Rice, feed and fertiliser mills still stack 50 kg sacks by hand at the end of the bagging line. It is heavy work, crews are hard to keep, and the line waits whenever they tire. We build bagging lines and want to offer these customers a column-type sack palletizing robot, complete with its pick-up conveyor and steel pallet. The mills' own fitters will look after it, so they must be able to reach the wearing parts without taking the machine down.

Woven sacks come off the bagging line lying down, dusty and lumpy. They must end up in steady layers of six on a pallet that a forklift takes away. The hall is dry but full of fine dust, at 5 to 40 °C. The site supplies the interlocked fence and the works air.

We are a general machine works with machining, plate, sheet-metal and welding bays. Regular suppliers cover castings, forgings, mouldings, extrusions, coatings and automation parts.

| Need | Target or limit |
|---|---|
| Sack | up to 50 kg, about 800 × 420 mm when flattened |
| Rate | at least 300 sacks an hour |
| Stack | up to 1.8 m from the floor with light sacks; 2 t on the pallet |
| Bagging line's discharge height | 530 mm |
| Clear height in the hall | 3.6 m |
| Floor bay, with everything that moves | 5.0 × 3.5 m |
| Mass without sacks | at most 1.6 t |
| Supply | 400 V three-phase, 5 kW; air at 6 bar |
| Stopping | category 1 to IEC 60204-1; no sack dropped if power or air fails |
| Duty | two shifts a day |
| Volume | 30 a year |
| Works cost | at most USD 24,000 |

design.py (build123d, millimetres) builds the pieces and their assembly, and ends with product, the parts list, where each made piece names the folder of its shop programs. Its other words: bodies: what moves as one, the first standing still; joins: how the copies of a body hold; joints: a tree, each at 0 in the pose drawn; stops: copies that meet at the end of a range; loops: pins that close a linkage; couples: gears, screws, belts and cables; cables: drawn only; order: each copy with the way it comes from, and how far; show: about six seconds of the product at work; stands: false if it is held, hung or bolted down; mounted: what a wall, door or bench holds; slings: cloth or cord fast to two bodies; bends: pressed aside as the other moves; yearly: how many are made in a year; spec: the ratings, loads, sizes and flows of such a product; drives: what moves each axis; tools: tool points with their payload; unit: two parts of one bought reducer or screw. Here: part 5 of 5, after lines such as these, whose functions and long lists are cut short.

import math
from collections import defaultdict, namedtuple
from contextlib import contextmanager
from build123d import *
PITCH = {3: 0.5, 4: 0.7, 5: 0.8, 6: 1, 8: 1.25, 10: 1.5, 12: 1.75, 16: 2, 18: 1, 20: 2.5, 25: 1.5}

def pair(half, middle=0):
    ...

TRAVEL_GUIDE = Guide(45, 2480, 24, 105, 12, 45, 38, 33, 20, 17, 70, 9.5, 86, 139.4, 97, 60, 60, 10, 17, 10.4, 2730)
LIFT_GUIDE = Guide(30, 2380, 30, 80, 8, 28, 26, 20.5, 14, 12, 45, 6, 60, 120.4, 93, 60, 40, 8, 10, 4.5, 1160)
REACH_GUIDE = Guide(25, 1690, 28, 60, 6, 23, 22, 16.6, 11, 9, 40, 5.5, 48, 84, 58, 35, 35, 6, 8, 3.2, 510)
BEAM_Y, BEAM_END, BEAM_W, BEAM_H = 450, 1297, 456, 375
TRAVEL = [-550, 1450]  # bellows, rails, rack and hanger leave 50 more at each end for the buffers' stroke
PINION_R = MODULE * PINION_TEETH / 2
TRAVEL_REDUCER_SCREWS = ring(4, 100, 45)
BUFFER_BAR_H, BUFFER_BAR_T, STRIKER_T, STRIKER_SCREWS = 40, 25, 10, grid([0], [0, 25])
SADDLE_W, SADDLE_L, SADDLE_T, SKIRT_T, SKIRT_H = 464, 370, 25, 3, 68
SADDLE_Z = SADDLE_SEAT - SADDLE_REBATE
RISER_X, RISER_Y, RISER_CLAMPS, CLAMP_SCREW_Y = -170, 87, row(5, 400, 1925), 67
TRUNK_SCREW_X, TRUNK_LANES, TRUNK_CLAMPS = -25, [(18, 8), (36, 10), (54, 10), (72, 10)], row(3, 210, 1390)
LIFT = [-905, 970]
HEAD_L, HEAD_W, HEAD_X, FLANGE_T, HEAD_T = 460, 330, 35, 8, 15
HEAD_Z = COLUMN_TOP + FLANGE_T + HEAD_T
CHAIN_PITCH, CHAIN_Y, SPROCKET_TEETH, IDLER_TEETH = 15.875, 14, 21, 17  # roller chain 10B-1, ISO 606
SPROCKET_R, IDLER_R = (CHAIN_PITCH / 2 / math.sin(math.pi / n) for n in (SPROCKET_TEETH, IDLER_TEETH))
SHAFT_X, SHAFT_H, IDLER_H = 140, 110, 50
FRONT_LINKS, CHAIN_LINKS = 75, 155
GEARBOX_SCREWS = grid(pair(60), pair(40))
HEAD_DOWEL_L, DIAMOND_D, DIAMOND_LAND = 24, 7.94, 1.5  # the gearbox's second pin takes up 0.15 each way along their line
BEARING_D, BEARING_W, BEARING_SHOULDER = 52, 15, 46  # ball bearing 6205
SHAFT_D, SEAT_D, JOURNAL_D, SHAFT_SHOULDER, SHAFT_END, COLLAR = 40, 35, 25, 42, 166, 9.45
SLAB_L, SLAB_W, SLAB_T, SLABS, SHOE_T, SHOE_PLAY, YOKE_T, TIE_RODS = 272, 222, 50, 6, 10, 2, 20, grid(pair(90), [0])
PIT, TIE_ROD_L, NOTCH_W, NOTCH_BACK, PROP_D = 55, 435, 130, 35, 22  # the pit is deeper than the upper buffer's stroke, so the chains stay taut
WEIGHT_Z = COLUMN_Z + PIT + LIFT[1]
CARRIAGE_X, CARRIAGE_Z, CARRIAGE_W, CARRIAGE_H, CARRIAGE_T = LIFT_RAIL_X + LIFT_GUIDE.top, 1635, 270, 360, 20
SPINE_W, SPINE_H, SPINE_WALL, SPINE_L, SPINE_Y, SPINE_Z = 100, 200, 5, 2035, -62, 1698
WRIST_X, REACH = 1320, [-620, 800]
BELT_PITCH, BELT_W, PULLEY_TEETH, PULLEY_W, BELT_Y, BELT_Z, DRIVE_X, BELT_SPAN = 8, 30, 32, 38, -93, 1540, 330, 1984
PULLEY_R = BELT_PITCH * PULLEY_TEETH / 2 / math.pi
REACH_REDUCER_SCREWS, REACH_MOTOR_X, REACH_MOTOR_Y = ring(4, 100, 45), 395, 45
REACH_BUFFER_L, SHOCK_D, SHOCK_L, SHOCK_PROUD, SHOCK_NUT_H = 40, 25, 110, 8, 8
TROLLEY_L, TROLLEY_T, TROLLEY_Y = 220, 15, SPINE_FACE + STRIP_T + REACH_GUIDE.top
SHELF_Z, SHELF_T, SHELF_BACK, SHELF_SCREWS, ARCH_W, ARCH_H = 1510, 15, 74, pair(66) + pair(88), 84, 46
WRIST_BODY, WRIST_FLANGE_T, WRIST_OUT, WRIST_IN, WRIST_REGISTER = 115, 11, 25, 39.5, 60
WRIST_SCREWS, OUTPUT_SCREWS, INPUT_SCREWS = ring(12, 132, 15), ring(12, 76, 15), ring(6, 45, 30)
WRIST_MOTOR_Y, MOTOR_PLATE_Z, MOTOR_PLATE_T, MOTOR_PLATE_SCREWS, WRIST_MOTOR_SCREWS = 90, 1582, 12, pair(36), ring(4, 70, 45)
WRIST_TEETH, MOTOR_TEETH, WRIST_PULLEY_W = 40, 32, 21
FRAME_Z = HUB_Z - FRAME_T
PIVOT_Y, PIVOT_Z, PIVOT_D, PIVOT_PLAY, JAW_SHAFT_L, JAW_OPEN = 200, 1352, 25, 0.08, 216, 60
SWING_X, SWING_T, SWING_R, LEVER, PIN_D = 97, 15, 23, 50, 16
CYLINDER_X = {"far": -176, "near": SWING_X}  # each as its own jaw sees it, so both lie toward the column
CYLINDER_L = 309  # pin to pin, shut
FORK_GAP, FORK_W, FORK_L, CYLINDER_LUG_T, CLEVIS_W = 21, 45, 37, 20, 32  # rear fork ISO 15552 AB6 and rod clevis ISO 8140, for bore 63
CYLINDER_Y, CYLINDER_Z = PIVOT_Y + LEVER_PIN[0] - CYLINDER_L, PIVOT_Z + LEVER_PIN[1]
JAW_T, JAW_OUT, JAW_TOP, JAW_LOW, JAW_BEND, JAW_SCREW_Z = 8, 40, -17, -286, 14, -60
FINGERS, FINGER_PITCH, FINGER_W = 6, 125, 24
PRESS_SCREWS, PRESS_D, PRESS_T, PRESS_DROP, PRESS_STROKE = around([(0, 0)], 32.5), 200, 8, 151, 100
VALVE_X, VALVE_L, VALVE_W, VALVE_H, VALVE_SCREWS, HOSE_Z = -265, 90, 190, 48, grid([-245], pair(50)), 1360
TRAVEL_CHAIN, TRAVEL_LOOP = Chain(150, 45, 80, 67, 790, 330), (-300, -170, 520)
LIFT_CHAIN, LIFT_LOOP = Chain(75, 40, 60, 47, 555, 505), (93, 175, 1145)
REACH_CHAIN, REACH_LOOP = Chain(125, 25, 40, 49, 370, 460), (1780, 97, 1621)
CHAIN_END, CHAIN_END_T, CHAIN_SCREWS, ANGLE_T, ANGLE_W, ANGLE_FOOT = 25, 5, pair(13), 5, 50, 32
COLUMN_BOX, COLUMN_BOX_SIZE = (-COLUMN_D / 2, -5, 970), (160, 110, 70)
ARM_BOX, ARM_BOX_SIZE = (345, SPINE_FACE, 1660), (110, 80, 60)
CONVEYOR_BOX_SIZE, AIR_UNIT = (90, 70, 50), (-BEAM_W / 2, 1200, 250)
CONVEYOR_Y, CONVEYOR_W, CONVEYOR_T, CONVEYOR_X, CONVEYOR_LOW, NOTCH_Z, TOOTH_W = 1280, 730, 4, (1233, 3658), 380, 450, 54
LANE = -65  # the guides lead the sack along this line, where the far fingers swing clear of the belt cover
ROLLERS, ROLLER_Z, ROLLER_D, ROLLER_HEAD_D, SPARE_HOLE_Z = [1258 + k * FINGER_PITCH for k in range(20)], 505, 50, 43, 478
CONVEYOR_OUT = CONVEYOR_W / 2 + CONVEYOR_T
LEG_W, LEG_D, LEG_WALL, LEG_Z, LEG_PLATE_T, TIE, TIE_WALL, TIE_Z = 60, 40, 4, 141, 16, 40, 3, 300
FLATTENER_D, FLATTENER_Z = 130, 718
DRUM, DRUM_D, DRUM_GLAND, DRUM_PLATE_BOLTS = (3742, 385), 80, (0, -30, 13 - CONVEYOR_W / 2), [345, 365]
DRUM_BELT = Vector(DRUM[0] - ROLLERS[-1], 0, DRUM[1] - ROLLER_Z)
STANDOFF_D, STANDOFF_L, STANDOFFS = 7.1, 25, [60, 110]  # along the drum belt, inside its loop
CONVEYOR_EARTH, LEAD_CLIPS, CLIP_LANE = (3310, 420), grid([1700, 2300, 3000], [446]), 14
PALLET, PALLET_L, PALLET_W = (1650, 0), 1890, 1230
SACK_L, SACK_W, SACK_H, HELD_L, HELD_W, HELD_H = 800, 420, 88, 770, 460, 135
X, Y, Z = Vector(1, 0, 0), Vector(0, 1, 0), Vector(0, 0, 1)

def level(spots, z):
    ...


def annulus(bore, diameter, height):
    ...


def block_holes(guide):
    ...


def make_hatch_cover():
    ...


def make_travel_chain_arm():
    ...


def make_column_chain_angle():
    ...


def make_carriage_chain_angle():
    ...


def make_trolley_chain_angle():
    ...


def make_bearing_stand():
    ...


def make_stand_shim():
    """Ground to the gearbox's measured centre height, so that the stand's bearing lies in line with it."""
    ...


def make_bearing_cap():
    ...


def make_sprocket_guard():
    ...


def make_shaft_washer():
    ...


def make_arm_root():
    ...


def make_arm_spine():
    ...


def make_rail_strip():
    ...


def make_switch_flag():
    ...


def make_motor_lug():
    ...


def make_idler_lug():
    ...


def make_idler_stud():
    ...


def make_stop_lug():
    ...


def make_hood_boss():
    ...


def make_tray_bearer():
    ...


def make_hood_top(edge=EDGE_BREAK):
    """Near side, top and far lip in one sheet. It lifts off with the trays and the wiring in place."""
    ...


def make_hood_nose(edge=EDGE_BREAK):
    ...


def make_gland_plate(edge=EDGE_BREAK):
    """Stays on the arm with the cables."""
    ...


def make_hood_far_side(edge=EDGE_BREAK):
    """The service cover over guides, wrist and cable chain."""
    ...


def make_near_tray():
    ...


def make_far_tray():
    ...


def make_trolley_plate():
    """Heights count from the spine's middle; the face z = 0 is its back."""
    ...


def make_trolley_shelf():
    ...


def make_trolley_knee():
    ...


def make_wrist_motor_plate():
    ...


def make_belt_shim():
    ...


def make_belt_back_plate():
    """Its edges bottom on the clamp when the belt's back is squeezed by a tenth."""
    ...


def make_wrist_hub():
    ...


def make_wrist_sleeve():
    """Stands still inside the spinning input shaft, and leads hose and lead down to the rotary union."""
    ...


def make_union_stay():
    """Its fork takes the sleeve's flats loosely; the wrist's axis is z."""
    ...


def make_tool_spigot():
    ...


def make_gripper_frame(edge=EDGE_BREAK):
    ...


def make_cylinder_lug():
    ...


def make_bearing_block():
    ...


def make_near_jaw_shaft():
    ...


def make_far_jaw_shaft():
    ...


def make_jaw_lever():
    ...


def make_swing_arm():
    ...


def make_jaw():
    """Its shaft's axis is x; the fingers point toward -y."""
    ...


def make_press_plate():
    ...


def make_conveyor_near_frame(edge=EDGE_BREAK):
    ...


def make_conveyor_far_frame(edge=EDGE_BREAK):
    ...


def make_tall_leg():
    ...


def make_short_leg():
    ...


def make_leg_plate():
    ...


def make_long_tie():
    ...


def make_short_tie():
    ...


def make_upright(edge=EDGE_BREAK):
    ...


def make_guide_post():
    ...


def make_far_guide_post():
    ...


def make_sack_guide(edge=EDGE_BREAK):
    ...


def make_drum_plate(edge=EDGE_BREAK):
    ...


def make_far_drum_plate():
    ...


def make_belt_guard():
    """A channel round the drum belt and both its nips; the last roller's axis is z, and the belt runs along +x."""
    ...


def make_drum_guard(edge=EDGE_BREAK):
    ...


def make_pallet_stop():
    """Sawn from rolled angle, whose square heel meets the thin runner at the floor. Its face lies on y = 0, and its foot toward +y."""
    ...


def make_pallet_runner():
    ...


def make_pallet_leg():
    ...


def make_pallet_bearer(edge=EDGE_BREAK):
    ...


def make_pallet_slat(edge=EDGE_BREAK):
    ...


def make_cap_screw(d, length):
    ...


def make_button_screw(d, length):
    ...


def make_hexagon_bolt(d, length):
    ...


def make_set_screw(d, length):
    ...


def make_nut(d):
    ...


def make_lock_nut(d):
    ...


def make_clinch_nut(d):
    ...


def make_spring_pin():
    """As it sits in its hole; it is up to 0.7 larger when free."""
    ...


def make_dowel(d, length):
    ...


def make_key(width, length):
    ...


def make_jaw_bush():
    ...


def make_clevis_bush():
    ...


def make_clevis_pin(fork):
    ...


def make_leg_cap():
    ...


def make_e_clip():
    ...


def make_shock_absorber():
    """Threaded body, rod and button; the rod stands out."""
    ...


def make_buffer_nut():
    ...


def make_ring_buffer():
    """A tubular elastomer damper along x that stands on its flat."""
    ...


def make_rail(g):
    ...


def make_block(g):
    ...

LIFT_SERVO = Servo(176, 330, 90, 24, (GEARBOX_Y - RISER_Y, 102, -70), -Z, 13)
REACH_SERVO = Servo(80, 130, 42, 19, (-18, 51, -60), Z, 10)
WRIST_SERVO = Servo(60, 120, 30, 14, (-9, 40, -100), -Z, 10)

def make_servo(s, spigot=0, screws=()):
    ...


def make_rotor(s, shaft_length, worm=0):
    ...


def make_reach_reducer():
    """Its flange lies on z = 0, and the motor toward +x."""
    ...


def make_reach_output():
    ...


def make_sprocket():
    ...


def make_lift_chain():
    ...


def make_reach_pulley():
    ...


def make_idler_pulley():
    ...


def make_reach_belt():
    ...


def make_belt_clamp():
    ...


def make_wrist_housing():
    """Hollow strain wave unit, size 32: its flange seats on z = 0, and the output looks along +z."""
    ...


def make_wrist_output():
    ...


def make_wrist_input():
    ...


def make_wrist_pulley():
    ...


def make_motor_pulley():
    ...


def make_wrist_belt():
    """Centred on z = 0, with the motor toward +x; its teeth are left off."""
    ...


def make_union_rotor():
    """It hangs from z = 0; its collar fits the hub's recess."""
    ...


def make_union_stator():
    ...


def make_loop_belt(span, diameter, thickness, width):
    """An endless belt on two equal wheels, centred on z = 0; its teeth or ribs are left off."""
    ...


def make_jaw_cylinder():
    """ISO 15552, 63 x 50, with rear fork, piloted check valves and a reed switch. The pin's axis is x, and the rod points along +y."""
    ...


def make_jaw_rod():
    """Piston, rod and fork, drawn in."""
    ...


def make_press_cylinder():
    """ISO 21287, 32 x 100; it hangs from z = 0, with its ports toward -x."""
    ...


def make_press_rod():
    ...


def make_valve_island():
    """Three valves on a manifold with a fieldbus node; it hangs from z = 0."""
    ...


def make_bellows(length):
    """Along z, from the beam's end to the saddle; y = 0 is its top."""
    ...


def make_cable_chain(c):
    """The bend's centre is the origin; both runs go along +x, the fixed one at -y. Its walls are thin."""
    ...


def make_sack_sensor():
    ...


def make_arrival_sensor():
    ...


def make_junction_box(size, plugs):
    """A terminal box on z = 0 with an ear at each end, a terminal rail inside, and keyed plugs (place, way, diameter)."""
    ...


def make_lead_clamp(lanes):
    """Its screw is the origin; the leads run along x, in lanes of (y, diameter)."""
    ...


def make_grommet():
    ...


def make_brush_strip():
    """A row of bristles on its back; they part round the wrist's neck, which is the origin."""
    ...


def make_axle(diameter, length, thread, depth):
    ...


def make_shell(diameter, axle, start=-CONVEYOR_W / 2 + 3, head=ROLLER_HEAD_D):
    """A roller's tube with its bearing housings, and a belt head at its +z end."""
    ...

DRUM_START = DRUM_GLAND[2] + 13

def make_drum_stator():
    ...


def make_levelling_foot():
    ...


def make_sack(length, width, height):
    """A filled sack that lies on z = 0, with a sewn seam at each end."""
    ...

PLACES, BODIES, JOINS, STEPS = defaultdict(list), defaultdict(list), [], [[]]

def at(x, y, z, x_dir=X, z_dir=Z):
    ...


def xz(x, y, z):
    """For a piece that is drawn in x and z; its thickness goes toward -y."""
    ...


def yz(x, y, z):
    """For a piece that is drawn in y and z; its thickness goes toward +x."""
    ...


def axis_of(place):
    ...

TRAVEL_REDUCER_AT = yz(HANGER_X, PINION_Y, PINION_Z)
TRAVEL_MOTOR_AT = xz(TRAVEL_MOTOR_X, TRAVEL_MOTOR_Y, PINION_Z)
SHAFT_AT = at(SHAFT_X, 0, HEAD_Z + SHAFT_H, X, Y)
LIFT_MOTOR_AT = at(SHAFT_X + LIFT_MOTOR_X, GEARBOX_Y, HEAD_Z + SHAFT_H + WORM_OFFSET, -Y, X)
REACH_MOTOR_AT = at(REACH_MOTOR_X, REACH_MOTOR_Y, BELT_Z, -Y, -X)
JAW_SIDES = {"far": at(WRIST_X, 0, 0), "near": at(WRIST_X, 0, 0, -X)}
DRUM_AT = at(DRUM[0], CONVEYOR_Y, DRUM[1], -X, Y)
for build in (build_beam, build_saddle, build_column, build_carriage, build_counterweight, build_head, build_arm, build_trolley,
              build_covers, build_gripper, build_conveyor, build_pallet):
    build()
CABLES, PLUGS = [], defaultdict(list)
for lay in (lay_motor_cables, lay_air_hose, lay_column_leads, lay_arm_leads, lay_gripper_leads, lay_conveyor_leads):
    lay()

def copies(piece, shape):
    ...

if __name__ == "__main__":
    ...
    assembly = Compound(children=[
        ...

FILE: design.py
        *copies("Key 12x28", make_key(12, 28)),  # Key 12x28
        *copies("Key 10x63", make_key(10, 63)),  # Key 10x63
        *copies("Sprocket", make_sprocket()),  # Sprocket
        *copies("Shaft washer", make_shaft_washer()),  # Shaft washer
        *copies("Hexagon bolt M12x25", make_hexagon_bolt(12, 25)),  # Hexagon bolt M12x25
        *copies("Stand shim", make_stand_shim()),  # Stand shim
        *copies("Bearing stand", make_bearing_stand()),  # Bearing stand
        *copies("Head bearing inner ring", annulus(JOURNAL_D, 33.6, BEARING_W)),  # Head bearing inner ring
        *copies("Head bearing outer ring", annulus(33.8, BEARING_D, BEARING_W)),  # Head bearing outer ring
        *copies("Bearing cap", make_bearing_cap()),  # Bearing cap
        *copies("Cap screw M6x16", make_cap_screw(6, 16)),  # Cap screw M6x16
        *copies("Hexagon bolt M12x20", make_hexagon_bolt(12, 20)),  # Hexagon bolt M12x20
        *copies("Top buffer", make_ring_buffer()),  # Top buffer
        *copies("Lift chain", make_lift_chain()),  # Lift chain
        *copies("Hatch cover", make_hatch_cover()),  # Hatch cover
        *copies("Sprocket guard", make_sprocket_guard()),  # Sprocket guard
        *copies("Button screw M5x10", make_button_screw(5, 10)),  # Button screw M5x10
        *copies("Arm root", make_arm_root()),  # Arm root
        *copies("Arm spine", make_arm_spine()),  # Arm spine
        *copies("Rail strip", make_rail_strip()),  # Rail strip
        *copies("Motor lug", make_motor_lug()),  # Motor lug
        *copies("Idler lug", make_idler_lug()),  # Idler lug
        *copies("Stop lug", make_stop_lug()),  # Stop lug
        *copies("Tray bearer", make_tray_bearer()),  # Tray bearer
        *copies("Hood boss", make_hood_boss()),  # Hood boss
        *copies("Washer M16", annulus(17, 30, 3)),  # Washer M16
        *copies("Cap screw M16x40", make_cap_screw(16, 40)),  # Cap screw M16x40
        *copies("Switch flag", make_switch_flag()),  # Switch flag
        *copies("Reach block", make_block(REACH_GUIDE)),  # Reach block
        *copies("Reach rail", make_rail(REACH_GUIDE)),  # Reach rail
        *copies("Cap screw M6x25", make_cap_screw(6, 25)),  # Cap screw M6x25
        *copies("Reach buffer", make_shock_absorber()),  # Reach buffer
        *copies("Buffer nut", make_buffer_nut()),  # Buffer nut
        *copies("Reach reducer", make_reach_reducer()),  # Reach reducer
        *copies("Reach output", make_reach_output()),  # Reach output
        *copies("Reach motor", make_servo(REACH_SERVO)),  # Reach motor
        *copies("Reach rotor", make_rotor(REACH_SERVO, REACH_MOTOR_X - DRIVE_X - 13)),  # Reach rotor
        *copies("Button screw M6x20", make_button_screw(6, 20)),  # Button screw M6x20
        *copies("Reach pulley", make_reach_pulley()),  # Reach pulley
        *copies("Set screw M6x12", make_set_screw(6, 12)),  # Set screw M6x12
        *copies("Arm box", make_junction_box(ARM_BOX_SIZE, PLUGS["Arm box"])),  # Arm box
        *copies("Idler stud", make_idler_stud()),  # Idler stud
        *copies("Idler pulley", make_idler_pulley()),  # Idler pulley
        *copies("Idler bearing outer ring", annulus(23, 35, 10)),  # Idler bearing outer ring
        *copies("Idler bearing inner ring", annulus(17, 22.8, 10)),  # Idler bearing inner ring
        *copies("Washer M10", annulus(10.5, 20, 2)),  # Washer M10
        *copies("Heavy washer", annulus(10.5, 28, 4)),  # Heavy washer
        *copies("Hexagon bolt M10x70", make_hexagon_bolt(10, 70)),  # Hexagon bolt M10x70
        *copies("Lock nut M10", make_lock_nut(10)),  # Lock nut M10
        *copies("Nut M8", make_nut(8)),  # Nut M8
        *copies("Hexagon bolt M8x40", make_hexagon_bolt(8, 40)),  # Hexagon bolt M8x40
        *copies("Trolley plate", make_trolley_plate()),  # Trolley plate
        *copies("Trolley knee", make_trolley_knee()),  # Trolley knee
        *copies("Trolley shelf", make_trolley_shelf()),  # Trolley shelf
        *copies("Wrist housing", make_wrist_housing()),  # Wrist housing
        *copies("Wrist output", make_wrist_output()),  # Wrist output
        *copies("Wrist input", make_wrist_input()),  # Wrist input
        *copies("Wrist pulley", make_wrist_pulley()),  # Wrist pulley
        *copies("Belt shim", make_belt_shim()),  # Belt shim
        *copies("Wrist motor plate", make_wrist_motor_plate()),  # Wrist motor plate
        *copies("Union stay", make_union_stay()),  # Union stay
        *copies("Wrist motor", make_servo(WRIST_SERVO, 50, WRIST_MOTOR_SCREWS)),  # Wrist motor
        *copies("Wrist rotor", make_rotor(WRIST_SERVO, 35)),  # Wrist rotor
        *copies("Cap screw M5x20", make_cap_screw(5, 20)),  # Cap screw M5x20
        *copies("Motor pulley", make_motor_pulley()),  # Motor pulley
        *copies("Set screw M5x8", make_set_screw(5, 8)),  # Set screw M5x8
        *copies("Set screw M5x16", make_set_screw(5, 16)),  # Set screw M5x16
        *copies("Cap screw M5x16", make_cap_screw(5, 16)),  # Cap screw M5x16
        *copies("Wrist belt", make_wrist_belt()),  # Wrist belt
        *copies("Belt clamp", make_belt_clamp()),  # Belt clamp
        *copies("Reach belt", make_reach_belt()),  # Reach belt
        *copies("Belt back plate", make_belt_back_plate()),  # Belt back plate
        *copies("Cap screw M4x25", make_cap_screw(4, 25)),  # Cap screw M4x25
        *copies("Cap screw M4x30", make_cap_screw(4, 30)),  # Cap screw M4x30
        *copies("Travel chain arm", make_travel_chain_arm()),  # Travel chain arm
        *copies("Travel cable chain", make_cable_chain(TRAVEL_CHAIN)),  # Travel cable chain
        *copies("Button screw M5x8", make_button_screw(5, 8)),  # Button screw M5x8
        *copies("Column chain angle", make_column_chain_angle()),  # Column chain angle
        *copies("Carriage chain angle", make_carriage_chain_angle()),  # Carriage chain angle
        *copies("Lift cable chain", make_cable_chain(LIFT_CHAIN)),  # Lift cable chain
        *copies("Trolley chain angle", make_trolley_chain_angle()),  # Trolley chain angle
        *copies("Reach cable chain", make_cable_chain(REACH_CHAIN)),  # Reach cable chain
        *copies("Column box", make_junction_box(COLUMN_BOX_SIZE, PLUGS["Column box"])),  # Column box
        *copies("Cable clamp", make_lead_clamp([(RISER_Y - CLAMP_SCREW_Y, LIFT_SERVO.cable)])),  # Cable clamp
        *copies("Cap screw M5x40", make_cap_screw(5, 40)),  # Cap screw M5x40
        *copies("Trunk clamp", make_lead_clamp(TRUNK_LANES)),  # Trunk clamp
        *copies("Hood top", make_hood_top()),  # Hood top
        *copies("Hood nose", make_hood_nose()),  # Hood nose
        *copies("Gland plate", make_gland_plate()),  # Gland plate
        *copies("Hood far side", make_hood_far_side()),  # Hood far side
        *copies("Grommet", make_grommet()),  # Grommet
        *copies("Near tray", make_near_tray()),  # Near tray
        *copies("Clinch nut M5", make_clinch_nut(5)),  # Clinch nut M5
        *copies("Brush strip", make_brush_strip()),  # Brush strip
        *copies("Far tray", make_far_tray()),  # Far tray
        *copies("Button screw M5x6", make_button_screw(5, 6)),  # Button screw M5x6
        *copies("Near bellows", make_bellows(BEAM_END - BEAM_Y - SADDLE_L / 2)),  # Near bellows
        *copies("Far bellows", make_bellows(BEAM_END + BEAM_Y - SADDLE_L / 2)),  # Far bellows
        *copies("Wrist hub", make_wrist_hub()),  # Wrist hub
        *copies("Union stator", make_union_stator()),  # Union stator
        *copies("Union rotor", make_union_rotor()),  # Union rotor
        *copies("Wrist sleeve", make_wrist_sleeve()),  # Wrist sleeve
        *copies("Hub grommet", annulus(19, 24.2, 12)),  # Hub grommet
        *copies("Dowel 8x20", make_dowel(8, 20)),  # Dowel 8x20
        *copies("Gripper frame", make_gripper_frame()),  # Gripper frame
        *copies("Cylinder lug", make_cylinder_lug()),  # Cylinder lug
        *copies("Tool spigot", make_tool_spigot()),  # Tool spigot
        *copies("Press cylinder", make_press_cylinder()),  # Press cylinder
        *copies("Press rod", make_press_rod()),  # Press rod
        *copies("Cap screw M6x35", make_cap_screw(6, 35)),  # Cap screw M6x35
        *copies("Far jaw shaft", make_far_jaw_shaft()),  # Far jaw shaft
        *copies("Bearing block", make_bearing_block()),  # Bearing block
        *copies("Jaw bush", make_jaw_bush()),  # Jaw bush
        *copies("Swing arm", make_swing_arm()),  # Swing arm
        *copies("Spring pin", make_spring_pin()),  # Spring pin
        *copies("Jaw lever", make_jaw_lever()),  # Jaw lever
        *copies("Clevis bush", make_clevis_bush()),  # Clevis bush
        *copies("Jaw cylinder", make_jaw_cylinder()),  # Jaw cylinder
        *copies("Jaw rod", make_jaw_rod()),  # Jaw rod
        *copies("Fork pin", make_clevis_pin(FORK_W)),  # Fork pin
        *copies("Clevis pin", make_clevis_pin(CLEVIS_W)),  # Clevis pin
        *copies("E-clip", make_e_clip()),  # E-clip
        *copies("Near jaw shaft", make_near_jaw_shaft()),  # Near jaw shaft
        *copies("Valve island", make_valve_island()),  # Valve island
        *copies("Sack sensor", make_sack_sensor()),  # Sack sensor
        *copies("Press plate", make_press_plate()),  # Press plate
        *copies("Jaw", make_jaw()),  # Jaw
        *copies("Hexagon bolt M8x20", make_hexagon_bolt(8, 20)),  # Hexagon bolt M8x20
        *copies("Short tie", make_short_tie()),  # Short tie
        *copies("Short leg", make_short_leg()),  # Short leg
        *copies("Leg plate", make_leg_plate()),  # Leg plate
        *copies("Nut M16", make_nut(16)),  # Nut M16
        *copies("Levelling foot", make_levelling_foot()),  # Levelling foot
        *copies("Long tie", make_long_tie()),  # Long tie
        *copies("Tall leg", make_tall_leg()),  # Tall leg
        *copies("Leg cap", make_leg_cap()),  # Leg cap
        *copies("Conveyor near frame", make_conveyor_near_frame()),  # Conveyor near frame
        *copies("Spacer sleeve", annulus(8.4, 13.5, LEG_D - LEG_WALL)),  # Spacer sleeve
        *copies("Hexagon bolt M8x55", make_hexagon_bolt(8, 55)),  # Hexagon bolt M8x55
        *copies("Lock nut M8", make_lock_nut(8)),  # Lock nut M8
        *copies("Drum plate", make_drum_plate()),  # Drum plate
        *copies("Upright", make_upright()),  # Upright
        *copies("Guide post", make_guide_post()),  # Guide post
        *copies("Conveyor far frame", make_conveyor_far_frame()),  # Conveyor far frame
        *copies("Far drum plate", make_far_drum_plate()),  # Far drum plate
        *copies("Standoff M5x25", annulus(5, STANDOFF_D, STANDOFF_L)),  # Standoff M5x25
        *copies("Far guide post", make_far_guide_post()),  # Far guide post
        *copies("Roller axle", make_axle(14, CONVEYOR_W, 8, 18)),  # Roller axle
        *copies("Roller", make_shell(ROLLER_D, 14)),  # Roller
        *copies("Belt guard", make_belt_guard()),  # Belt guard
        *copies("Drum stator", make_drum_stator()),  # Drum stator
        *copies("Drum shell", make_shell(DRUM_D, 20, start=DRUM_START)),  # Drum shell
        *copies("Roller belt", make_loop_belt(FINGER_PITCH, ROLLER_HEAD_D, 3, 10)),  # Roller belt

        *copies("Drum belt", make_loop_belt(DRUM_BELT.length, ROLLER_HEAD_D, 3, 10)),  # Drum belt
        *copies("Drum guard", make_drum_guard()),  # Drum guard
        *copies("Sack guide", make_sack_guide()),  # Sack guide
        *copies("Flattener axle", make_axle(30, 2 * CONVEYOR_OUT, 20, 34)),  # Flattener axle
        *copies("Flattener", make_shell(FLATTENER_D, 30, head=FLATTENER_D - 2)),  # Flattener
        *copies("Washer M20", annulus(21, 37, 3)),  # Washer M20
        *copies("Hexagon bolt M20x40", make_hexagon_bolt(20, 40)),  # Hexagon bolt M20x40
        *copies("Conveyor box", make_junction_box(CONVEYOR_BOX_SIZE, PLUGS["Conveyor box"])),  # Conveyor box
        *copies("Lead clamp", make_lead_clamp([(CLIP_LANE, 4)])),  # Lead clamp
        *copies("Arrival sensor", make_arrival_sensor()),  # Arrival sensor
        *copies("Pallet stop", make_pallet_stop()),  # Pallet stop
        *copies("Pallet runner", make_pallet_runner()),  # Pallet runner
        *copies("Pallet leg", make_pallet_leg()),  # Pallet leg
        *copies("Pallet bearer", make_pallet_bearer()),  # Pallet bearer
        *copies("Pallet slat", make_pallet_slat()),  # Pallet slat
        *copies("Sack", make_sack(SACK_L, SACK_W, SACK_H)),  # Sack
        *copies("Carried sack", make_sack(HELD_L, HELD_W, HELD_H)),  # Carried sack
    ])


# ---------------------------------------------------------------- the product

ORANGE, CREAM, WHITE, GREY, DARK, BLACK = "#f0561c paint", "#e6e1d3 paint", "#eceeee paint", "#77756c paint", "#46484a paint", "#161616 paint"
BEIGE, SILVER, TAN, ZINC = "#cfc6b4 paint", "#c3c6c9 paint", "#f0c9a2 plastic", "zinc steel"
S235, DC01, C45, ALUMINIUM = "mild steel S235", "steel DC01", "steel C45", "aluminium 6061-T6"


def every(piece):
    return [f"{piece}-{k + 1}" for k in range(len(PLACES[piece]))]


def made(material, finish, *names, **more):
    return {piece: {"folder": piece.lower().replace(" ", "_"), "material": material, "finish": finish, **more} for piece in names}


def bought(sold_as, material, finish, grams, *threads, **more):
    return {"bought": sold_as, "material": material, "finish": finish, "grams": grams, **({"threads": list(threads)} if threads else {}), **more}


def tapped(d, depth, starts, way, male=False):
    return [{"male": male, "d": d, "pitch": PITCH[d], "from": list(start), "to": list(Vector(start) + way * depth)} for start in starts]


def stud(d, length, start=(0, 0, 0)):
    return tapped(d, length, [start], -Z, True)


def axle_ends(d, depth, length):
    return tapped(d, depth, [(0, 0, length / 2)], -Z) + tapped(d, depth, [(0, 0, -length / 2)], Z)


def guide_set(axis, g, rating, kind="standard"):
    sold_as = f"profile rail and carriage {g.size}, {kind}, {g.length} long, {rating} kN"
    return {f"{axis} rail": bought(sold_as, "bearing steel", "ground steel", round(g.kg_m * g.length)),
            f"{axis} block": bought(sold_as, "bearing steel", "ground steel", g.block_g, *tapped(g.tap, g.deep, level(block_holes(g), g.top), -Z))}


def slide(joint, on, moves, point, axis, ends, **more):
    return {"name": joint, "type": "slide", "on": on, "moves": moves, "at": list(point), "axis": list(axis), "range": ends, **more}


def hinge(body, on, place, **more):
    """A body that turns about a place's z axis, on a joint of its own name."""
    return {"name": body, "type": "hinge", "on": on, "moves": body, "at": list(place.position), "axis": axis_of(place), **more}


def jaw_joints(side, place):
    rear = place * yz(CYLINDER_X[side], CYLINDER_Y, CYLINDER_Z)
    return [hinge(f"{side} jaw", "wrist", place * yz(0, PIVOT_Y, PIVOT_Z), range=[0, JAW_OPEN]), hinge(f"{side} cylinder", "wrist", rear, range=[-2, 1]),
            slide(f"{side} rod", f"{side} cylinder", f"{side} rod", rear.position, rear.x_axis.direction, [0, LEVER])]


STANDARDS = {"Cap screw": "ISO4762", "Button screw": "ISO7380", "Hexagon bolt": "ISO4017", "Set screw": "ISO4026", "Countersunk screw": "ISO10642",
             "Earth screw": "ISO4762", "Nut": "ISO4032", "Lock nut": "ISO7040", "Clinch nut": "CLINCH", "Standoff": "STANDOFF", "Washer": "ISO7089", "Dowel": "ISO2338"}
TRAVEL_DRIVE = "servo motor 1.5 kW 400 V 4.8 N m, one-cable absolute encoder, 9 N m spring brake 24 V, with right-angle planetary reducer 10 to 1"
LIFT_DRIVE = "servo motor 1.5 kW 400 V 4.8 N m, one-cable absolute encoder, 10 N m spring brake 24 V, with hollow-shaft worm gearbox 20 to 1"
REACH_DRIVE = "servo motor 0.75 kW 400 V 2.4 N m, one-cable absolute encoder, 3.2 N m spring brake 24 V, with right-angle planetary reducer 10 to 1"
WRIST_DRIVE = "servo motor 0.4 kW 400 V 1.27 N m, one-cable absolute encoder, 1.3 N m spring brake 24 V, flange 60"
WRIST_REDUCER = "strain wave reducer, hollow, size 32 with output register 60, 80 to 1, 118 N m, tilting moment 580 N m"
JAW_CYLINDER = "cushioned air cylinder ISO 15552 63 x 50, 1870 N at 6 bar, with rear fork AB6, rod clevis, reed switch and piloted check valves with meter-out throttles and bleed buttons"
PRESS_CYLINDER = "compact air cylinder ISO 21287 32 x 100, inside thread M8, 480 N at 6 bar, with meter-out throttles in both ports"
ROTARY_UNION = "rotary union for an 8 mm air hose, with a slip ring of six ways, 24 V 2 A and fieldbus"
IDLER, ROLLER = "idler sprocket 10B-1, 17 teeth, on a ball bearing, bore 16", "conveyor roller 50 x 730, ribbed-belt head, axle tapped M8"
FLATTENER, DRUM_MOTOR = "conveyor roller 130 x 738, plastic-coated, axle tapped M20", "drum motor 80 x 730, 120 W 400 V, 150 rpm, thermal switch, ribbed-belt head"
ROLLER_BODIES = [f"roller {k + 1}" for k in range(len(ROLLERS))]

PICK_LIFT, SET_DOWN_LIFT, SACK_FALL, PRESS_ON_SACK = -547, -650, 47, 25
PICK = {"travel": CONVEYOR_Y + LANE, "reach": ROLLERS[3] - WRIST_X}

product = {
    "name": "Travelling-column sack palletizer",
    "yearly": 30,
    "pieces": {
        **made(S235, ORANGE, "Beam sole", "Beam floor", "Beam back", "Beam front", "Beam rib", "Beam foot", "Beam end", "Buffer bar", "Rack bar", "Rail bar", "Hatch cover",
               "Saddle", "Drive hanger", "Striker plate", "Column base", "Column tube", "Column gusset", "Rail pad", "Column flange", "Head plate", "Lift carriage", "Anchor block",
               "Arm root", "Arm spine", "Rail strip", "Motor lug", "Idler lug", "Stop lug", "Tray bearer", "Hood boss", "Chain tray", "Pallet stop"),
        **made(DC01, ORANGE, "Travel flag", "Lift flag", "Switch flag"),
        **made(S235, BLACK, "Travel chain arm", "Column chain angle", "Carriage chain angle", "Trolley chain angle", "Union stay", "Weight slab", "Weight top slab", "Weight yoke"),
        **made(S235, BLACK, "Weight sole", threads=tapped(16, YOKE_T, level(TIE_RODS, 0), Z)),
        **made(S235, GREY, "Saddle skirt"),
        **made(S235, DARK, "Idler cheek"),
        **made(DC01, WHITE, "Sprocket guard", "Bearing cap"),
        **made(DC01, CREAM, "Hood top", "Hood nose", "Hood far side", "Gland plate", "Near tray", "Far tray"),
        **made(S235, CREAM, "Gripper frame", "Cylinder lug", "Bearing block"),
        **made("structural steel S355", CREAM, "Swing arm", "Jaw lever", "Jaw"),
        **made(ALUMINIUM, CREAM, "Wrist hub"),
        **made(ALUMINIUM, "aluminium", "Bearing stand", "Trolley plate", "Trolley shelf", "Trolley knee", "Wrist motor plate", "Belt back plate", "Wrist sleeve", "Tool spigot", "Press plate"),
        **made(C45, "blackened steel", "Head shaft", "Shaft washer", "Idler axle", "Idler stud", "Near jaw shaft", "Far jaw shaft"),
        **made("acetal (POM)", "white plastic", "Weight shoe"),
        **made(S235, BEIGE, "Conveyor near frame", "Conveyor far frame", "Tall leg", "Short leg", "Long tie", "Short tie", "Upright", "Guide post", "Far guide post"),
        **made(S235, BEIGE, "Leg plate", threads=tapped(16, LEG_PLATE_T, [(0, 0, 0)], Z)),
        **made("stainless steel 304", "stainless steel", "Sack guide", "Belt shim", "Stand shim"),
        **made(S235, ZINC, "Drum plate", "Far drum plate", "Drum guard", "Belt guard", "Pallet runner", "Pallet leg", "Pallet bearer", "Pallet slat"),

        **{piece: {"bought": f"{standard} {piece.split()[-1]}"} for kind, standard in STANDARDS.items() for piece in PLACES if piece.startswith(kind + " ")},
        "Tie rod": {"bought": f"ROD M16x{TIE_ROD_L}"},
        "E-clip": {"bought": "DIN6799 12"},
        **{f"{use} bearing {half} ring": {"bought": f"BEARING {size}"} for use, size in (("Head", 6205), ("Idler", 6003)) for half in ("inner", "outer")},
        "Key 12x28": bought("parallel key DIN6885 A 12 x 8 x 28", "steel", "steel", 19),
        "Key 10x63": bought("parallel key DIN6885 A 10 x 8 x 63", "steel", "steel", 38),
        "Heavy washer": bought("heavy washer DIN 6340 M10", "steel", "blackened steel", 17),
        "Spacer sleeve": bought("spacer sleeve 8.4 x 13.5 x 36", "steel", ZINC, 25),
        "Spring pin": bought("slotted spring pin ISO 8752 6 x 40, heavy duty, 26.04 kN", "spring steel", "oiled spring steel", 5.3),
        "Diamond pin": bought(f"diamond locating pin, hardened, shank 8 m6 x {HEAD_T}, head {DIAMOND_D} x {HEAD_DOWEL_L - HEAD_T}", "steel", "ground steel", 8),
        "Clevis pin": bought("clevis pin 16 x 37, grooved for an E-clip", "steel", ZINC, 65),
        "Fork pin": bought("clevis pin 16 x 50, grooved for an E-clip", "steel", ZINC, 85),
        "Serrated washer": bought("serrated lock washer DIN 6798 A 5.3", "spring steel", ZINC, 0.3),
        "Leg cap": bought("ribbed plug for tube 60 x 40 x 4", "HDPE", "#d5d6d8 plastic", 15),
        "Jaw bush": bought("flanged sintered bush 25 x 32 x 25, flange 39 x 3.5", "sintered bronze", "bronze", 60),
        "Clevis bush": bought("wrapped plain bush ISO 3547, PTFE-lined, 16 x 18 x 15", "steel", "tin", 6),
        **guide_set("Travel", TRAVEL_GUIDE, 77.6), **guide_set("Lift", LIFT_GUIDE, 47.3, "long"), **guide_set("Reach", REACH_GUIDE, 26.5),
        "Travel buffer": bought("cellular polyurethane buffer 80 x 80, 800 J, stud M12", "foam", "black rubber", 400, *stud(12, BUFFER_BAR_T - 2)),
        "Reach buffer": bought("hydraulic shock absorber M25 x 1.5, stroke 25, 100 J", "steel", "blackened steel", 310, *stud(SHOCK_D, SHOCK_L, (0, 0, SHOCK_PROUD))),
        "Buffer nut": bought("thin nut M25 x 1.5", "steel", "blackened steel", 25, *tapped(SHOCK_D, SHOCK_NUT_H, [(0, 0, 0)], Z)),
        "Ring buffer": bought("tubular elastomer damper 90 x 24", "TPE", "#b9b6b0 plastic", 105),
        "Top buffer": bought("tubular elastomer damper 90 x 24, black", "TPE", "black plastic", 105),

        "Travel motor": bought(TRAVEL_DRIVE, "aluminium", BLACK, 6000),
        "Travel rotor": bought(TRAVEL_DRIVE, "steel", "steel", 1800),
        "Travel reducer": bought(TRAVEL_DRIVE, "aluminium", SILVER, 8500, *tapped(10, 18, level(TRAVEL_REDUCER_SCREWS, 0), -Z)),
        "Travel output": bought(TRAVEL_DRIVE, "steel", "steel", 2100),
        "Rack": bought("gear rack module 3, 29 x 29 x 2158, hardened", "steel", "blackened steel", 12100),
        "Pinion": bought("spur pinion module 3, 24 teeth, hardened, bore 25, keyway 8", "steel", "blackened steel", 1000, *tapped(8, 11, [(27, 0, -8.5)], -X)),

        "Lift motor": bought(LIFT_DRIVE, "aluminium", "#2c3036 paint", 13000),
        "Lift rotor": bought(LIFT_DRIVE, "steel", "steel", 4500),
        "Lift gearbox": bought(LIFT_DRIVE, "aluminium", SILVER, 12000, *tapped(10, 22, level(GEARBOX_SCREWS, -SHAFT_H), Z)),
        "Lift output": bought(LIFT_DRIVE, "steel", "steel", 5000),
        "Sprocket": bought("sprocket 10B-1, 21 teeth, bore 40, keyway 12", "steel", "blackened steel", 900, *tapped(8, 11.5, [(35, 0, 17)], -X)),
        "Idler sprocket": bought(IDLER, "steel", "blackened steel", 400),
        "Idler race": bought(IDLER, "steel", "steel", 60),
        "Lift chain": bought(f"roller chain 10B-1, simplex, {CHAIN_LINKS} pitches", "steel", "blackened steel", 2300, flexible=True),
        "Chain anchor": bought("chain anchor bolt M12 x 105 for 10B-1", "steel", "blackened steel", 100, *stud(12, 91, (0, 0, -14))),

        "Reach motor": bought(REACH_DRIVE, "aluminium", BLACK, 2700),
        "Reach rotor": bought(REACH_DRIVE, "steel", "steel", 650),
        "Reach reducer": bought(REACH_DRIVE, "aluminium", SILVER, 3600, *tapped(6, 12, level(REACH_REDUCER_SCREWS, 0), -Z)),
        "Reach output": bought(REACH_DRIVE, "steel", "steel", 700),
        "Reach pulley": bought("timing pulley HTD 8M, 32 teeth, 30 mm belt, bore 20, keyway", "steel", "blackened steel", 1300, *tapped(6, 13, [(26, 0, 0)], -X)),
        "Idler pulley": bought("timing pulley HTD 8M, 32 teeth, 30 mm belt, bore 35", "steel", "blackened steel", 1100),
        "Reach belt": bought("timing belt round-tooth 8 mm, 30 wide, endless, 4224 long, 528 teeth", "rubber", "black rubber", 740, flexible=True),
        "Belt clamp": bought("belt clamping plate HTD 8M for a 30 mm belt, cut and drilled to order", "aluminium", "aluminium", 100),

        "Wrist motor": bought(WRIST_DRIVE, "aluminium", BLACK, 1350),
        "Wrist rotor": bought(WRIST_DRIVE, "steel", "steel", 330),
        "Wrist housing": bought(WRIST_REDUCER, "steel", "steel", 3060),
        "Wrist output": bought(WRIST_REDUCER, "steel", "steel", 900, *tapped(5, 8, level(OUTPUT_SCREWS, WRIST_OUT), -Z)),
        "Wrist input": bought(WRIST_REDUCER, "steel", "steel", 400, *tapped(4, 4.5, level(INPUT_SCREWS, -WRIST_IN), Z)),
        "Wrist pulley": bought("timing pulley HTD 5M, 40 teeth, 15 mm belt, bore 36, six holes", "aluminium", "aluminium", 105),
        "Motor pulley": bought("timing pulley HTD 5M, 32 teeth, 15 mm belt, bore 14", "aluminium", "aluminium", 110, *tapped(5, 8, [(15, 0, 26)], -X)),
        "Wrist belt": bought("timing belt round-tooth 5 mm, 15 wide, endless, 360 long, 72 teeth", "rubber", "black rubber", 22, flexible=True),
        "Union rotor": bought(ROTARY_UNION, "aluminium", "aluminium", 250),
        "Union stator": bought(ROTARY_UNION, "steel", "steel", 130),

        "Jaw cylinder": bought(JAW_CYLINDER, "aluminium", "aluminium", 1455),
        "Jaw rod": bought(JAW_CYLINDER, "steel", "chrome", 545),
        "Press cylinder": bought(PRESS_CYLINDER, "aluminium", "aluminium", 459, *tapped(6, 16, level(PRESS_SCREWS, 0), -Z)),
        "Press rod": bought(PRESS_CYLINDER, "steel", "chrome", 118, *tapped(8, 14, [(0, 0, -PRESS_DROP)], Z)),
        "Valve island": bought("valve island 24 V 5 W, three 5/3 solenoid valves, exhaust centre, separate coil supply, fieldbus node with four inputs", "aluminium", BLACK, 1300,
                               *tapped(6, 12, [(x - VALVE_X, y, 0) for x, y in VALVE_SCREWS], -Z)),
        "Air unit": bought("filter regulator G3/8, 6 bar, with lockable venting shut-off, gauge, 24 V soft-start and dump valve, and pressure switch", "aluminium", DARK, 1250),

        "Near bellows": bought("pleated way cover 470 x 64, 58 to 2170 long", "fabric", "#151515 plastic", 2600, flexible=True),
        "Far bellows": bought("pleated way cover 470 x 64, 58 to 2170 long", "fabric", "#151515 plastic", 2600, flexible=True),
        **{f"{axis} cable chain": bought(f"cable chain {c.height} x {c.width}, radius {c.radius}, with tapped steel end brackets and strain relief", "PA6", "black plastic", grams,
                                         *tapped(5, CHAIN_END_T, [(c.fixed - CHAIN_END, -c.radius - c.height / 2, z) for z in CHAIN_SCREWS], Y), flexible=True)
           for axis, c, grams in (("Travel", TRAVEL_CHAIN, 1900), ("Lift", LIFT_CHAIN, 1100), ("Reach", REACH_CHAIN, 550))},
        "Base box": bought("connector box IP65, 220 x 160 x 115, with four screened M23 feed-throughs, signal terminals and keyed plugs", "aluminium", GREY, 2300),
        **{box: bought(f"terminal box IP65, {length} x {width} x {depth}, with terminals and keyed plugs", "aluminium", GREY, grams)
           for box, (length, width, depth), grams in (("Column box", COLUMN_BOX_SIZE, 1050), ("Arm box", ARM_BOX_SIZE, 520), ("Conveyor box", CONVEYOR_BOX_SIZE, 380))},
        "Cable clamp": bought("cable clamp 13", "PP", "black plastic", 30),
        "Trunk clamp": bought("fourfold cable clamp 8 and 10", "PP", "black plastic", 70),
        "Lead clamp": bought("cable clamp 4", "PP", "black plastic", 25),
        "Ring terminal": bought("earth ring terminal M5, 6 mm2", "copper", "tin", 3),
        "Hub grommet": bought("rubber grommet sleeve 24 x 19 x 12", "rubber", "black rubber", 3),
        "Grommet": bought("oval rubber grommet 104 x 44", "rubber", "black rubber", 10),
        "Brush strip": bought("brush strip 77 x 2136, self-adhesive", "felt", "black plastic", 160, flexible=True),
        "Limit switch": bought("three-track inductive position switch 24 V, range 4 mm, M12 plug", "aluminium", DARK, 280),
        "Sack sensor": bought("diffuse photoelectric sensor M18, 24 V", "brass", "chrome", 60, *stud(18, 45)),
        "Arrival sensor": bought("diffuse photoelectric sensor 24 V, on its bracket", "ABS", "#6b4a2c plastic", 70),

        "Roller": bought(ROLLER, "steel", ZINC, 1350),
        "Roller axle": bought(ROLLER, "steel", ZINC, 820, *axle_ends(8, 18, CONVEYOR_W)),
        "Flattener": bought(FLATTENER, "steel", "white plastic", 4200),
        "Flattener axle": bought(FLATTENER, "steel", ZINC, 3700, *axle_ends(20, 34, 2 * CONVEYOR_OUT)),
        "Drum shell": bought(DRUM_MOTOR, "steel", ZINC, 3200),
        "Drum stator": bought(DRUM_MOTOR, "steel", "steel", 5200, *axle_ends(12, 20, CONVEYOR_W)),
        "Roller belt": bought("elastic ribbed belt 4PJ for 43 mm heads 125 apart, 374 unstretched", "rubber", "black rubber", 14, flexible=True),
        "Drum belt": bought("elastic ribbed belt 4PJ for 43 mm heads 162 apart, 446 unstretched", "rubber", "black rubber", 17, flexible=True),
        "Levelling foot": bought("levelling foot M16 x 120, fixed steel base 80", "steel", "#4a4038 paint", 250, *stud(16, 118, (0, 0, 150))),
        "Sack": bought("filled sack, flattened in the stack", "fabric", TAN, 50000, prop=True),
        "Carried sack": bought("filled sack", "fabric", TAN, 50000, prop=True),
    },
    "bodies": dict(BODIES),
    "joins": JOINS,  # besides these, screws in tapped holes are set in medium thread locker; the earth screws go in dry
    "joints": [
        # The linear ranges run from buffer to buffer; the controller keeps the gripper off column, conveyor and stack
        slide("travel", "base", "column", (0, 0, SADDLE_Z), Y, TRAVEL),
        slide("lift", "column", "carriage", (CARRIAGE_X, 0, CARRIAGE_Z), Z, LIFT),
        slide("reach", "carriage", "trolley", (WRIST_X, TROLLEY_Y, SPINE_Z), X, REACH),
        hinge("wrist", "trolley", at(WRIST_X, 0, SHELF_Z), range=[-180, 180]),
        *[joint for side, place in JAW_SIDES.items() for joint in jaw_joints(side, place)],
        slide("press", "wrist", "press", (WRIST_X, 0, FRAME_Z), -Z, [0, PRESS_STROKE]),
        # The sack lies loose on the fingers and falls when they open; nothing guides it
        slide("sack", "wrist", "sack", (WRIST_X, 0, PIVOT_Z + JAW_LOW), -Z, [0, 500], loose=True, after={"near jaw": JAW_OPEN, "far jaw": JAW_OPEN}),
        hinge("pinion", "column", TRAVEL_REDUCER_AT),
        hinge("travel rotor", "column", TRAVEL_MOTOR_AT),
        hinge("head shaft", "column", SHAFT_AT),
        hinge("lift rotor", "column", LIFT_MOTOR_AT),
        *[hinge(body, "column", at(IDLER_R, y, HEAD_Z + IDLER_H, X, Y)) for body, y in zip(("near idler", "far idler"), pair(CHAIN_Y))],
        slide("counterweight", "column", "counterweight", (0, 0, WEIGHT_Z), -Z, LIFT),
        hinge("reach pulley", "carriage", xz(DRIVE_X, BELT_Y, BELT_Z)),
        hinge("reach rotor", "carriage", REACH_MOTOR_AT),
        hinge("idler pulley", "carriage", xz(DRIVE_X + BELT_SPAN, BELT_Y, BELT_Z)),
        hinge("wrist input", "trolley", at(WRIST_X, 0, SHELF_Z)),
        hinge("wrist rotor", "trolley", at(WRIST_X, WRIST_MOTOR_Y, MOTOR_PLATE_Z)),
        hinge("drum", "base", DRUM_AT),
        *[hinge(body, "base", place) for body, place in zip(ROLLER_BODIES, PLACES["Roller"])],
        hinge("flattener", "base", PLACES["Flattener"][0]),
    ],
    "stops": [
        {"joint": "travel", "at": TRAVEL[0], "between": ["Striker plate-1", "Travel buffer-2"]},
        {"joint": "travel", "at": TRAVEL[1], "between": ["Striker plate-2", "Travel buffer-1"]},
        {"joint": "lift", "at": LIFT[0], "between": ["Lift carriage-1", "Ring buffer-1"]},
        {"joint": "lift", "at": LIFT[1], "between": ["Lift carriage-1", "Top buffer-1"]},
        {"joint": "reach", "at": REACH[0], "between": ["Trolley plate-1", "Reach buffer-2"]},
        {"joint": "reach", "at": REACH[1], "between": ["Trolley plate-1", "Reach buffer-1"]},
    ],
    "loops": [{"between": [f"{side} rod", f"{side} jaw"], "at": list((place * Pos(CYLINDER_X[side], CYLINDER_Y + CYLINDER_L, CYLINDER_Z)).position), "axis": [1, 0, 0]}
              for side, place in JAW_SIDES.items()],
    "couples": [
        {"follows": "pinion", "drive": "travel", "ratio": -math.degrees(1 / PINION_R), "between": ["Pinion-1", "Rack-1"]},
        {"follows": "travel rotor", "drive": "pinion", "ratio": 10, "between": ["Travel rotor-1", "Travel output-1"], "unit": True},
        {"follows": "head shaft", "drive": "lift", "ratio": -math.degrees(1 / SPROCKET_R), "between": ["Sprocket-1", "Chain anchor-1"], "belt": "Lift chain-1"},
        {"follows": "lift rotor", "drive": "head shaft", "ratio": 20, "between": ["Lift rotor-1", "Lift output-1"], "unit": True},
        *[{"follows": body, "drive": "head shaft", "ratio": SPROCKET_TEETH / IDLER_TEETH, "between": [f"Idler sprocket-{k}", f"Sprocket-{k}"], "belt": f"Lift chain-{k}"}
          for k, body in enumerate(("near idler", "far idler"), 1)],
        {"follows": "counterweight", "drive": "head shaft", "ratio": -math.radians(SPROCKET_R), "between": ["Chain anchor-4", "Sprocket-2"], "belt": "Lift chain-2"},
        {"follows": "reach pulley", "drive": "reach", "ratio": math.degrees(1 / PULLEY_R), "between": ["Reach pulley-1", "Belt clamp-1"], "belt": "Reach belt-1"},
        {"follows": "reach rotor", "drive": "reach pulley", "ratio": 10, "between": ["Reach rotor-1", "Reach output-1"], "unit": True},
        {"follows": "idler pulley", "drive": "reach pulley", "ratio": 1, "between": ["Idler pulley-1", "Reach pulley-1"], "belt": "Reach belt-1"},
        {"follows": "wrist input", "drive": "wrist", "ratio": -80, "between": ["Wrist input-1", "Wrist output-1"], "unit": True},
        {"follows": "wrist rotor", "drive": "wrist input", "ratio": WRIST_TEETH / MOTOR_TEETH, "between": ["Motor pulley-1", "Wrist pulley-1"], "belt": "Wrist belt-1"},
        {"follows": ROLLER_BODIES[-1], "drive": "drum", "ratio": 1, "between": [f"Roller-{len(ROLLERS)}", "Drum shell-1"], "belt": "Drum belt-1"},
        *[{"follows": f"roller {k}", "drive": f"roller {k + 1}", "ratio": 1, "between": [f"Roller-{k}", f"Roller-{k + 1}"], "belt": f"Roller belt-{k}"}
          for k in range(len(ROLLERS) - 1, 0, -1)],
    ],
    "slings": [["Near bellows-1", "base", "column"], ["Far bellows-1", "base", "column"], ["Travel cable chain-1", "base", "column"],
               ["Lift cable chain-1", "column", "carriage"], ["Reach cable chain-1", "carriage", "trolley"],
               ["Lift chain-1", "carriage", "counterweight"], ["Lift chain-2", "carriage", "counterweight"]],
    "bends": [[strip, neck] for strip in every("Brush strip") for neck in ("Wrist hub-1", "Union stator-1")],  # the bristles part round the hub's neck, with the stator in it
    # The planetary reducers pass on 94 %, the worm 80 % and the strain wave unit 55 %; a jaw has its cylinder's pull
    # At work the controller ramps the travel at 1.5 m/s2, for the life of its guide blocks
    "drives": [
        {"joint": "travel", "by": ["Travel motor-1", "Travel rotor-1"], "rated": 1250, "peak": 3700, "speed": 1000, "brake": True},
        {"joint": "lift", "by": ["Lift motor-1", "Lift rotor-1"], "rated": 1440, "peak": 4300, "speed": 800, "brake": True},
        {"joint": "reach", "by": ["Reach motor-1", "Reach rotor-1"], "rated": 550, "peak": 1600, "speed": 1000, "brake": True},
        {"joint": "wrist", "by": ["Wrist motor-1", "Wrist rotor-1"], "rated": 70, "peak": 200, "speed": 180, "brake": True},
        *[{"joint": f"{side} jaw", "by": [f"Jaw cylinder-{k}", f"Jaw rod-{k}"], "rated": 65, "peak": 72, "speed": 100} for k, side in enumerate(JAW_SIDES, 1)],
        {"joint": "press", "by": ["Press cylinder-1", "Press rod-1"], "rated": 430, "peak": 480, "speed": 200},
        {"joint": "drum", "by": ["Drum stator-1", "Drum shell-1"], "rated": 6, "peak": 10, "speed": 900},
    ],
    # Supply rails, from the cabinet through five sockets on the base box and two on the conveyor box:
    #   3 x 400 V behind a lockable isolator and a 16 A breaker: the four servo drives, and the drum motor's contactor and 0.5 A motor breaker
    #   24 V, 10 A: sensors and fieldbus node on a 2 A fuse; through the safety relay, the four brakes on 6 A, and valve coils and dump valve on 2 A
    #   works air at 6 bar: filter regulator, dump valve, 8 mm hose, rotary union, valve island
    # Drivers and inputs, and the cable that reaches each; a hybrid cable holds power cores, earth, brake pair and encoder pair under their own screens:
    #   travel and lift motors, 4.5 A, peak 13.5, brakes 1 A: drives 1 and 2 and their brake outputs; a hybrid cable of 4 x 1.5 mm2 (13 mm) each
    #   reach motor, 2.4 A, peak 7.2, and wrist motor, 1.4 A, peak 4.2, brakes 0.5 A: drives 3 and 4; a hybrid cable of 4 x 0.75 mm2 (10 mm) each
    #   the three limit switches: quick-stop inputs of their drives; signal trunks (12 and 10 mm), column box and arm box (24 V only), then 5 mm leads
    #   valve island, 0.2 A: fieldbus, node supply and switched coil supply by the 6 mm lead and the slip ring; sack sensor and two reed switches on its inputs
    #   drum motor, 0.4 A: contactor; arrival sensor: PLC input; both by the conveyor box
    #   dump valve: safety relay; the pressure switch behind it: that relay's feedback loop and a PLC input; both by the base box
    #   earth: a core of its own to a screw on beam, column, arm and conveyor, each on bare metal over a serrated washer
    # The stop button on the cabinet trips the safety relay for a stop of category 1 (IEC 60204-1):
    #   at once the drives brake at full current (travel 0.12 m from full speed), the contactor opens, the valve coils go dead and the air is dumped
    #   after 0.5 s all four brakes drop and the torque is taken off; in a power cut the brakes alone stop the axes (travel 0.2 m)
    #   the press is vented; the check valves lock the jaws where they stand, so no sack falls, and their bleed buttons free them
    # Lift chains, arm and jaws move in the open: the site must add a fence whose gate asks for the same stop and stays locked until standstill
    "cables": CABLES,
    "tools": [{"on": "Gripper frame-1", "at": [WRIST_X, 0, PIVOT_Z + JAW_LOW + JAW_T + HELD_H / 2], "payload_kg": 50}],
    "order": STEPS[0],
    "show": [
        {"move": {**PICK, "drum": -1000}, "seconds": 1.9},
        {"move": {"lift": PICK_LIFT}, "seconds": 0.8},
        {"move": {"near jaw": JAW_OPEN, "far jaw": JAW_OPEN}, "seconds": 0.6},
        {"move": {"near jaw": 0, "far jaw": 0}, "seconds": 0.6},
        {"move": {"lift": 450, "press": PRESS_ON_SACK}, "seconds": 1.4},
        {"move": {"travel": PALLET[1], "reach": 740, "wrist": 90, "lift": -200}, "seconds": 1.9},
        {"move": {"lift": SET_DOWN_LIFT}, "seconds": 0.7},
        {"move": {"near jaw": JAW_OPEN, "far jaw": JAW_OPEN}, "seconds": 0.6},
        {"move": {"sack": SACK_FALL}, "seconds": 0.15},
        {"move": {"lift": SET_DOWN_LIFT + 450, "sack": SACK_FALL + 450, "press": 0}, "seconds": 0.8},
    ],
    "stands": False,
    "mounted": every("Beam sole") + every("Pallet stop"),  # eight M20 floor anchors, and two M12 for each stop
    "spec": {"grams": 1420000, "volts": 400, "watts": 5000},
}
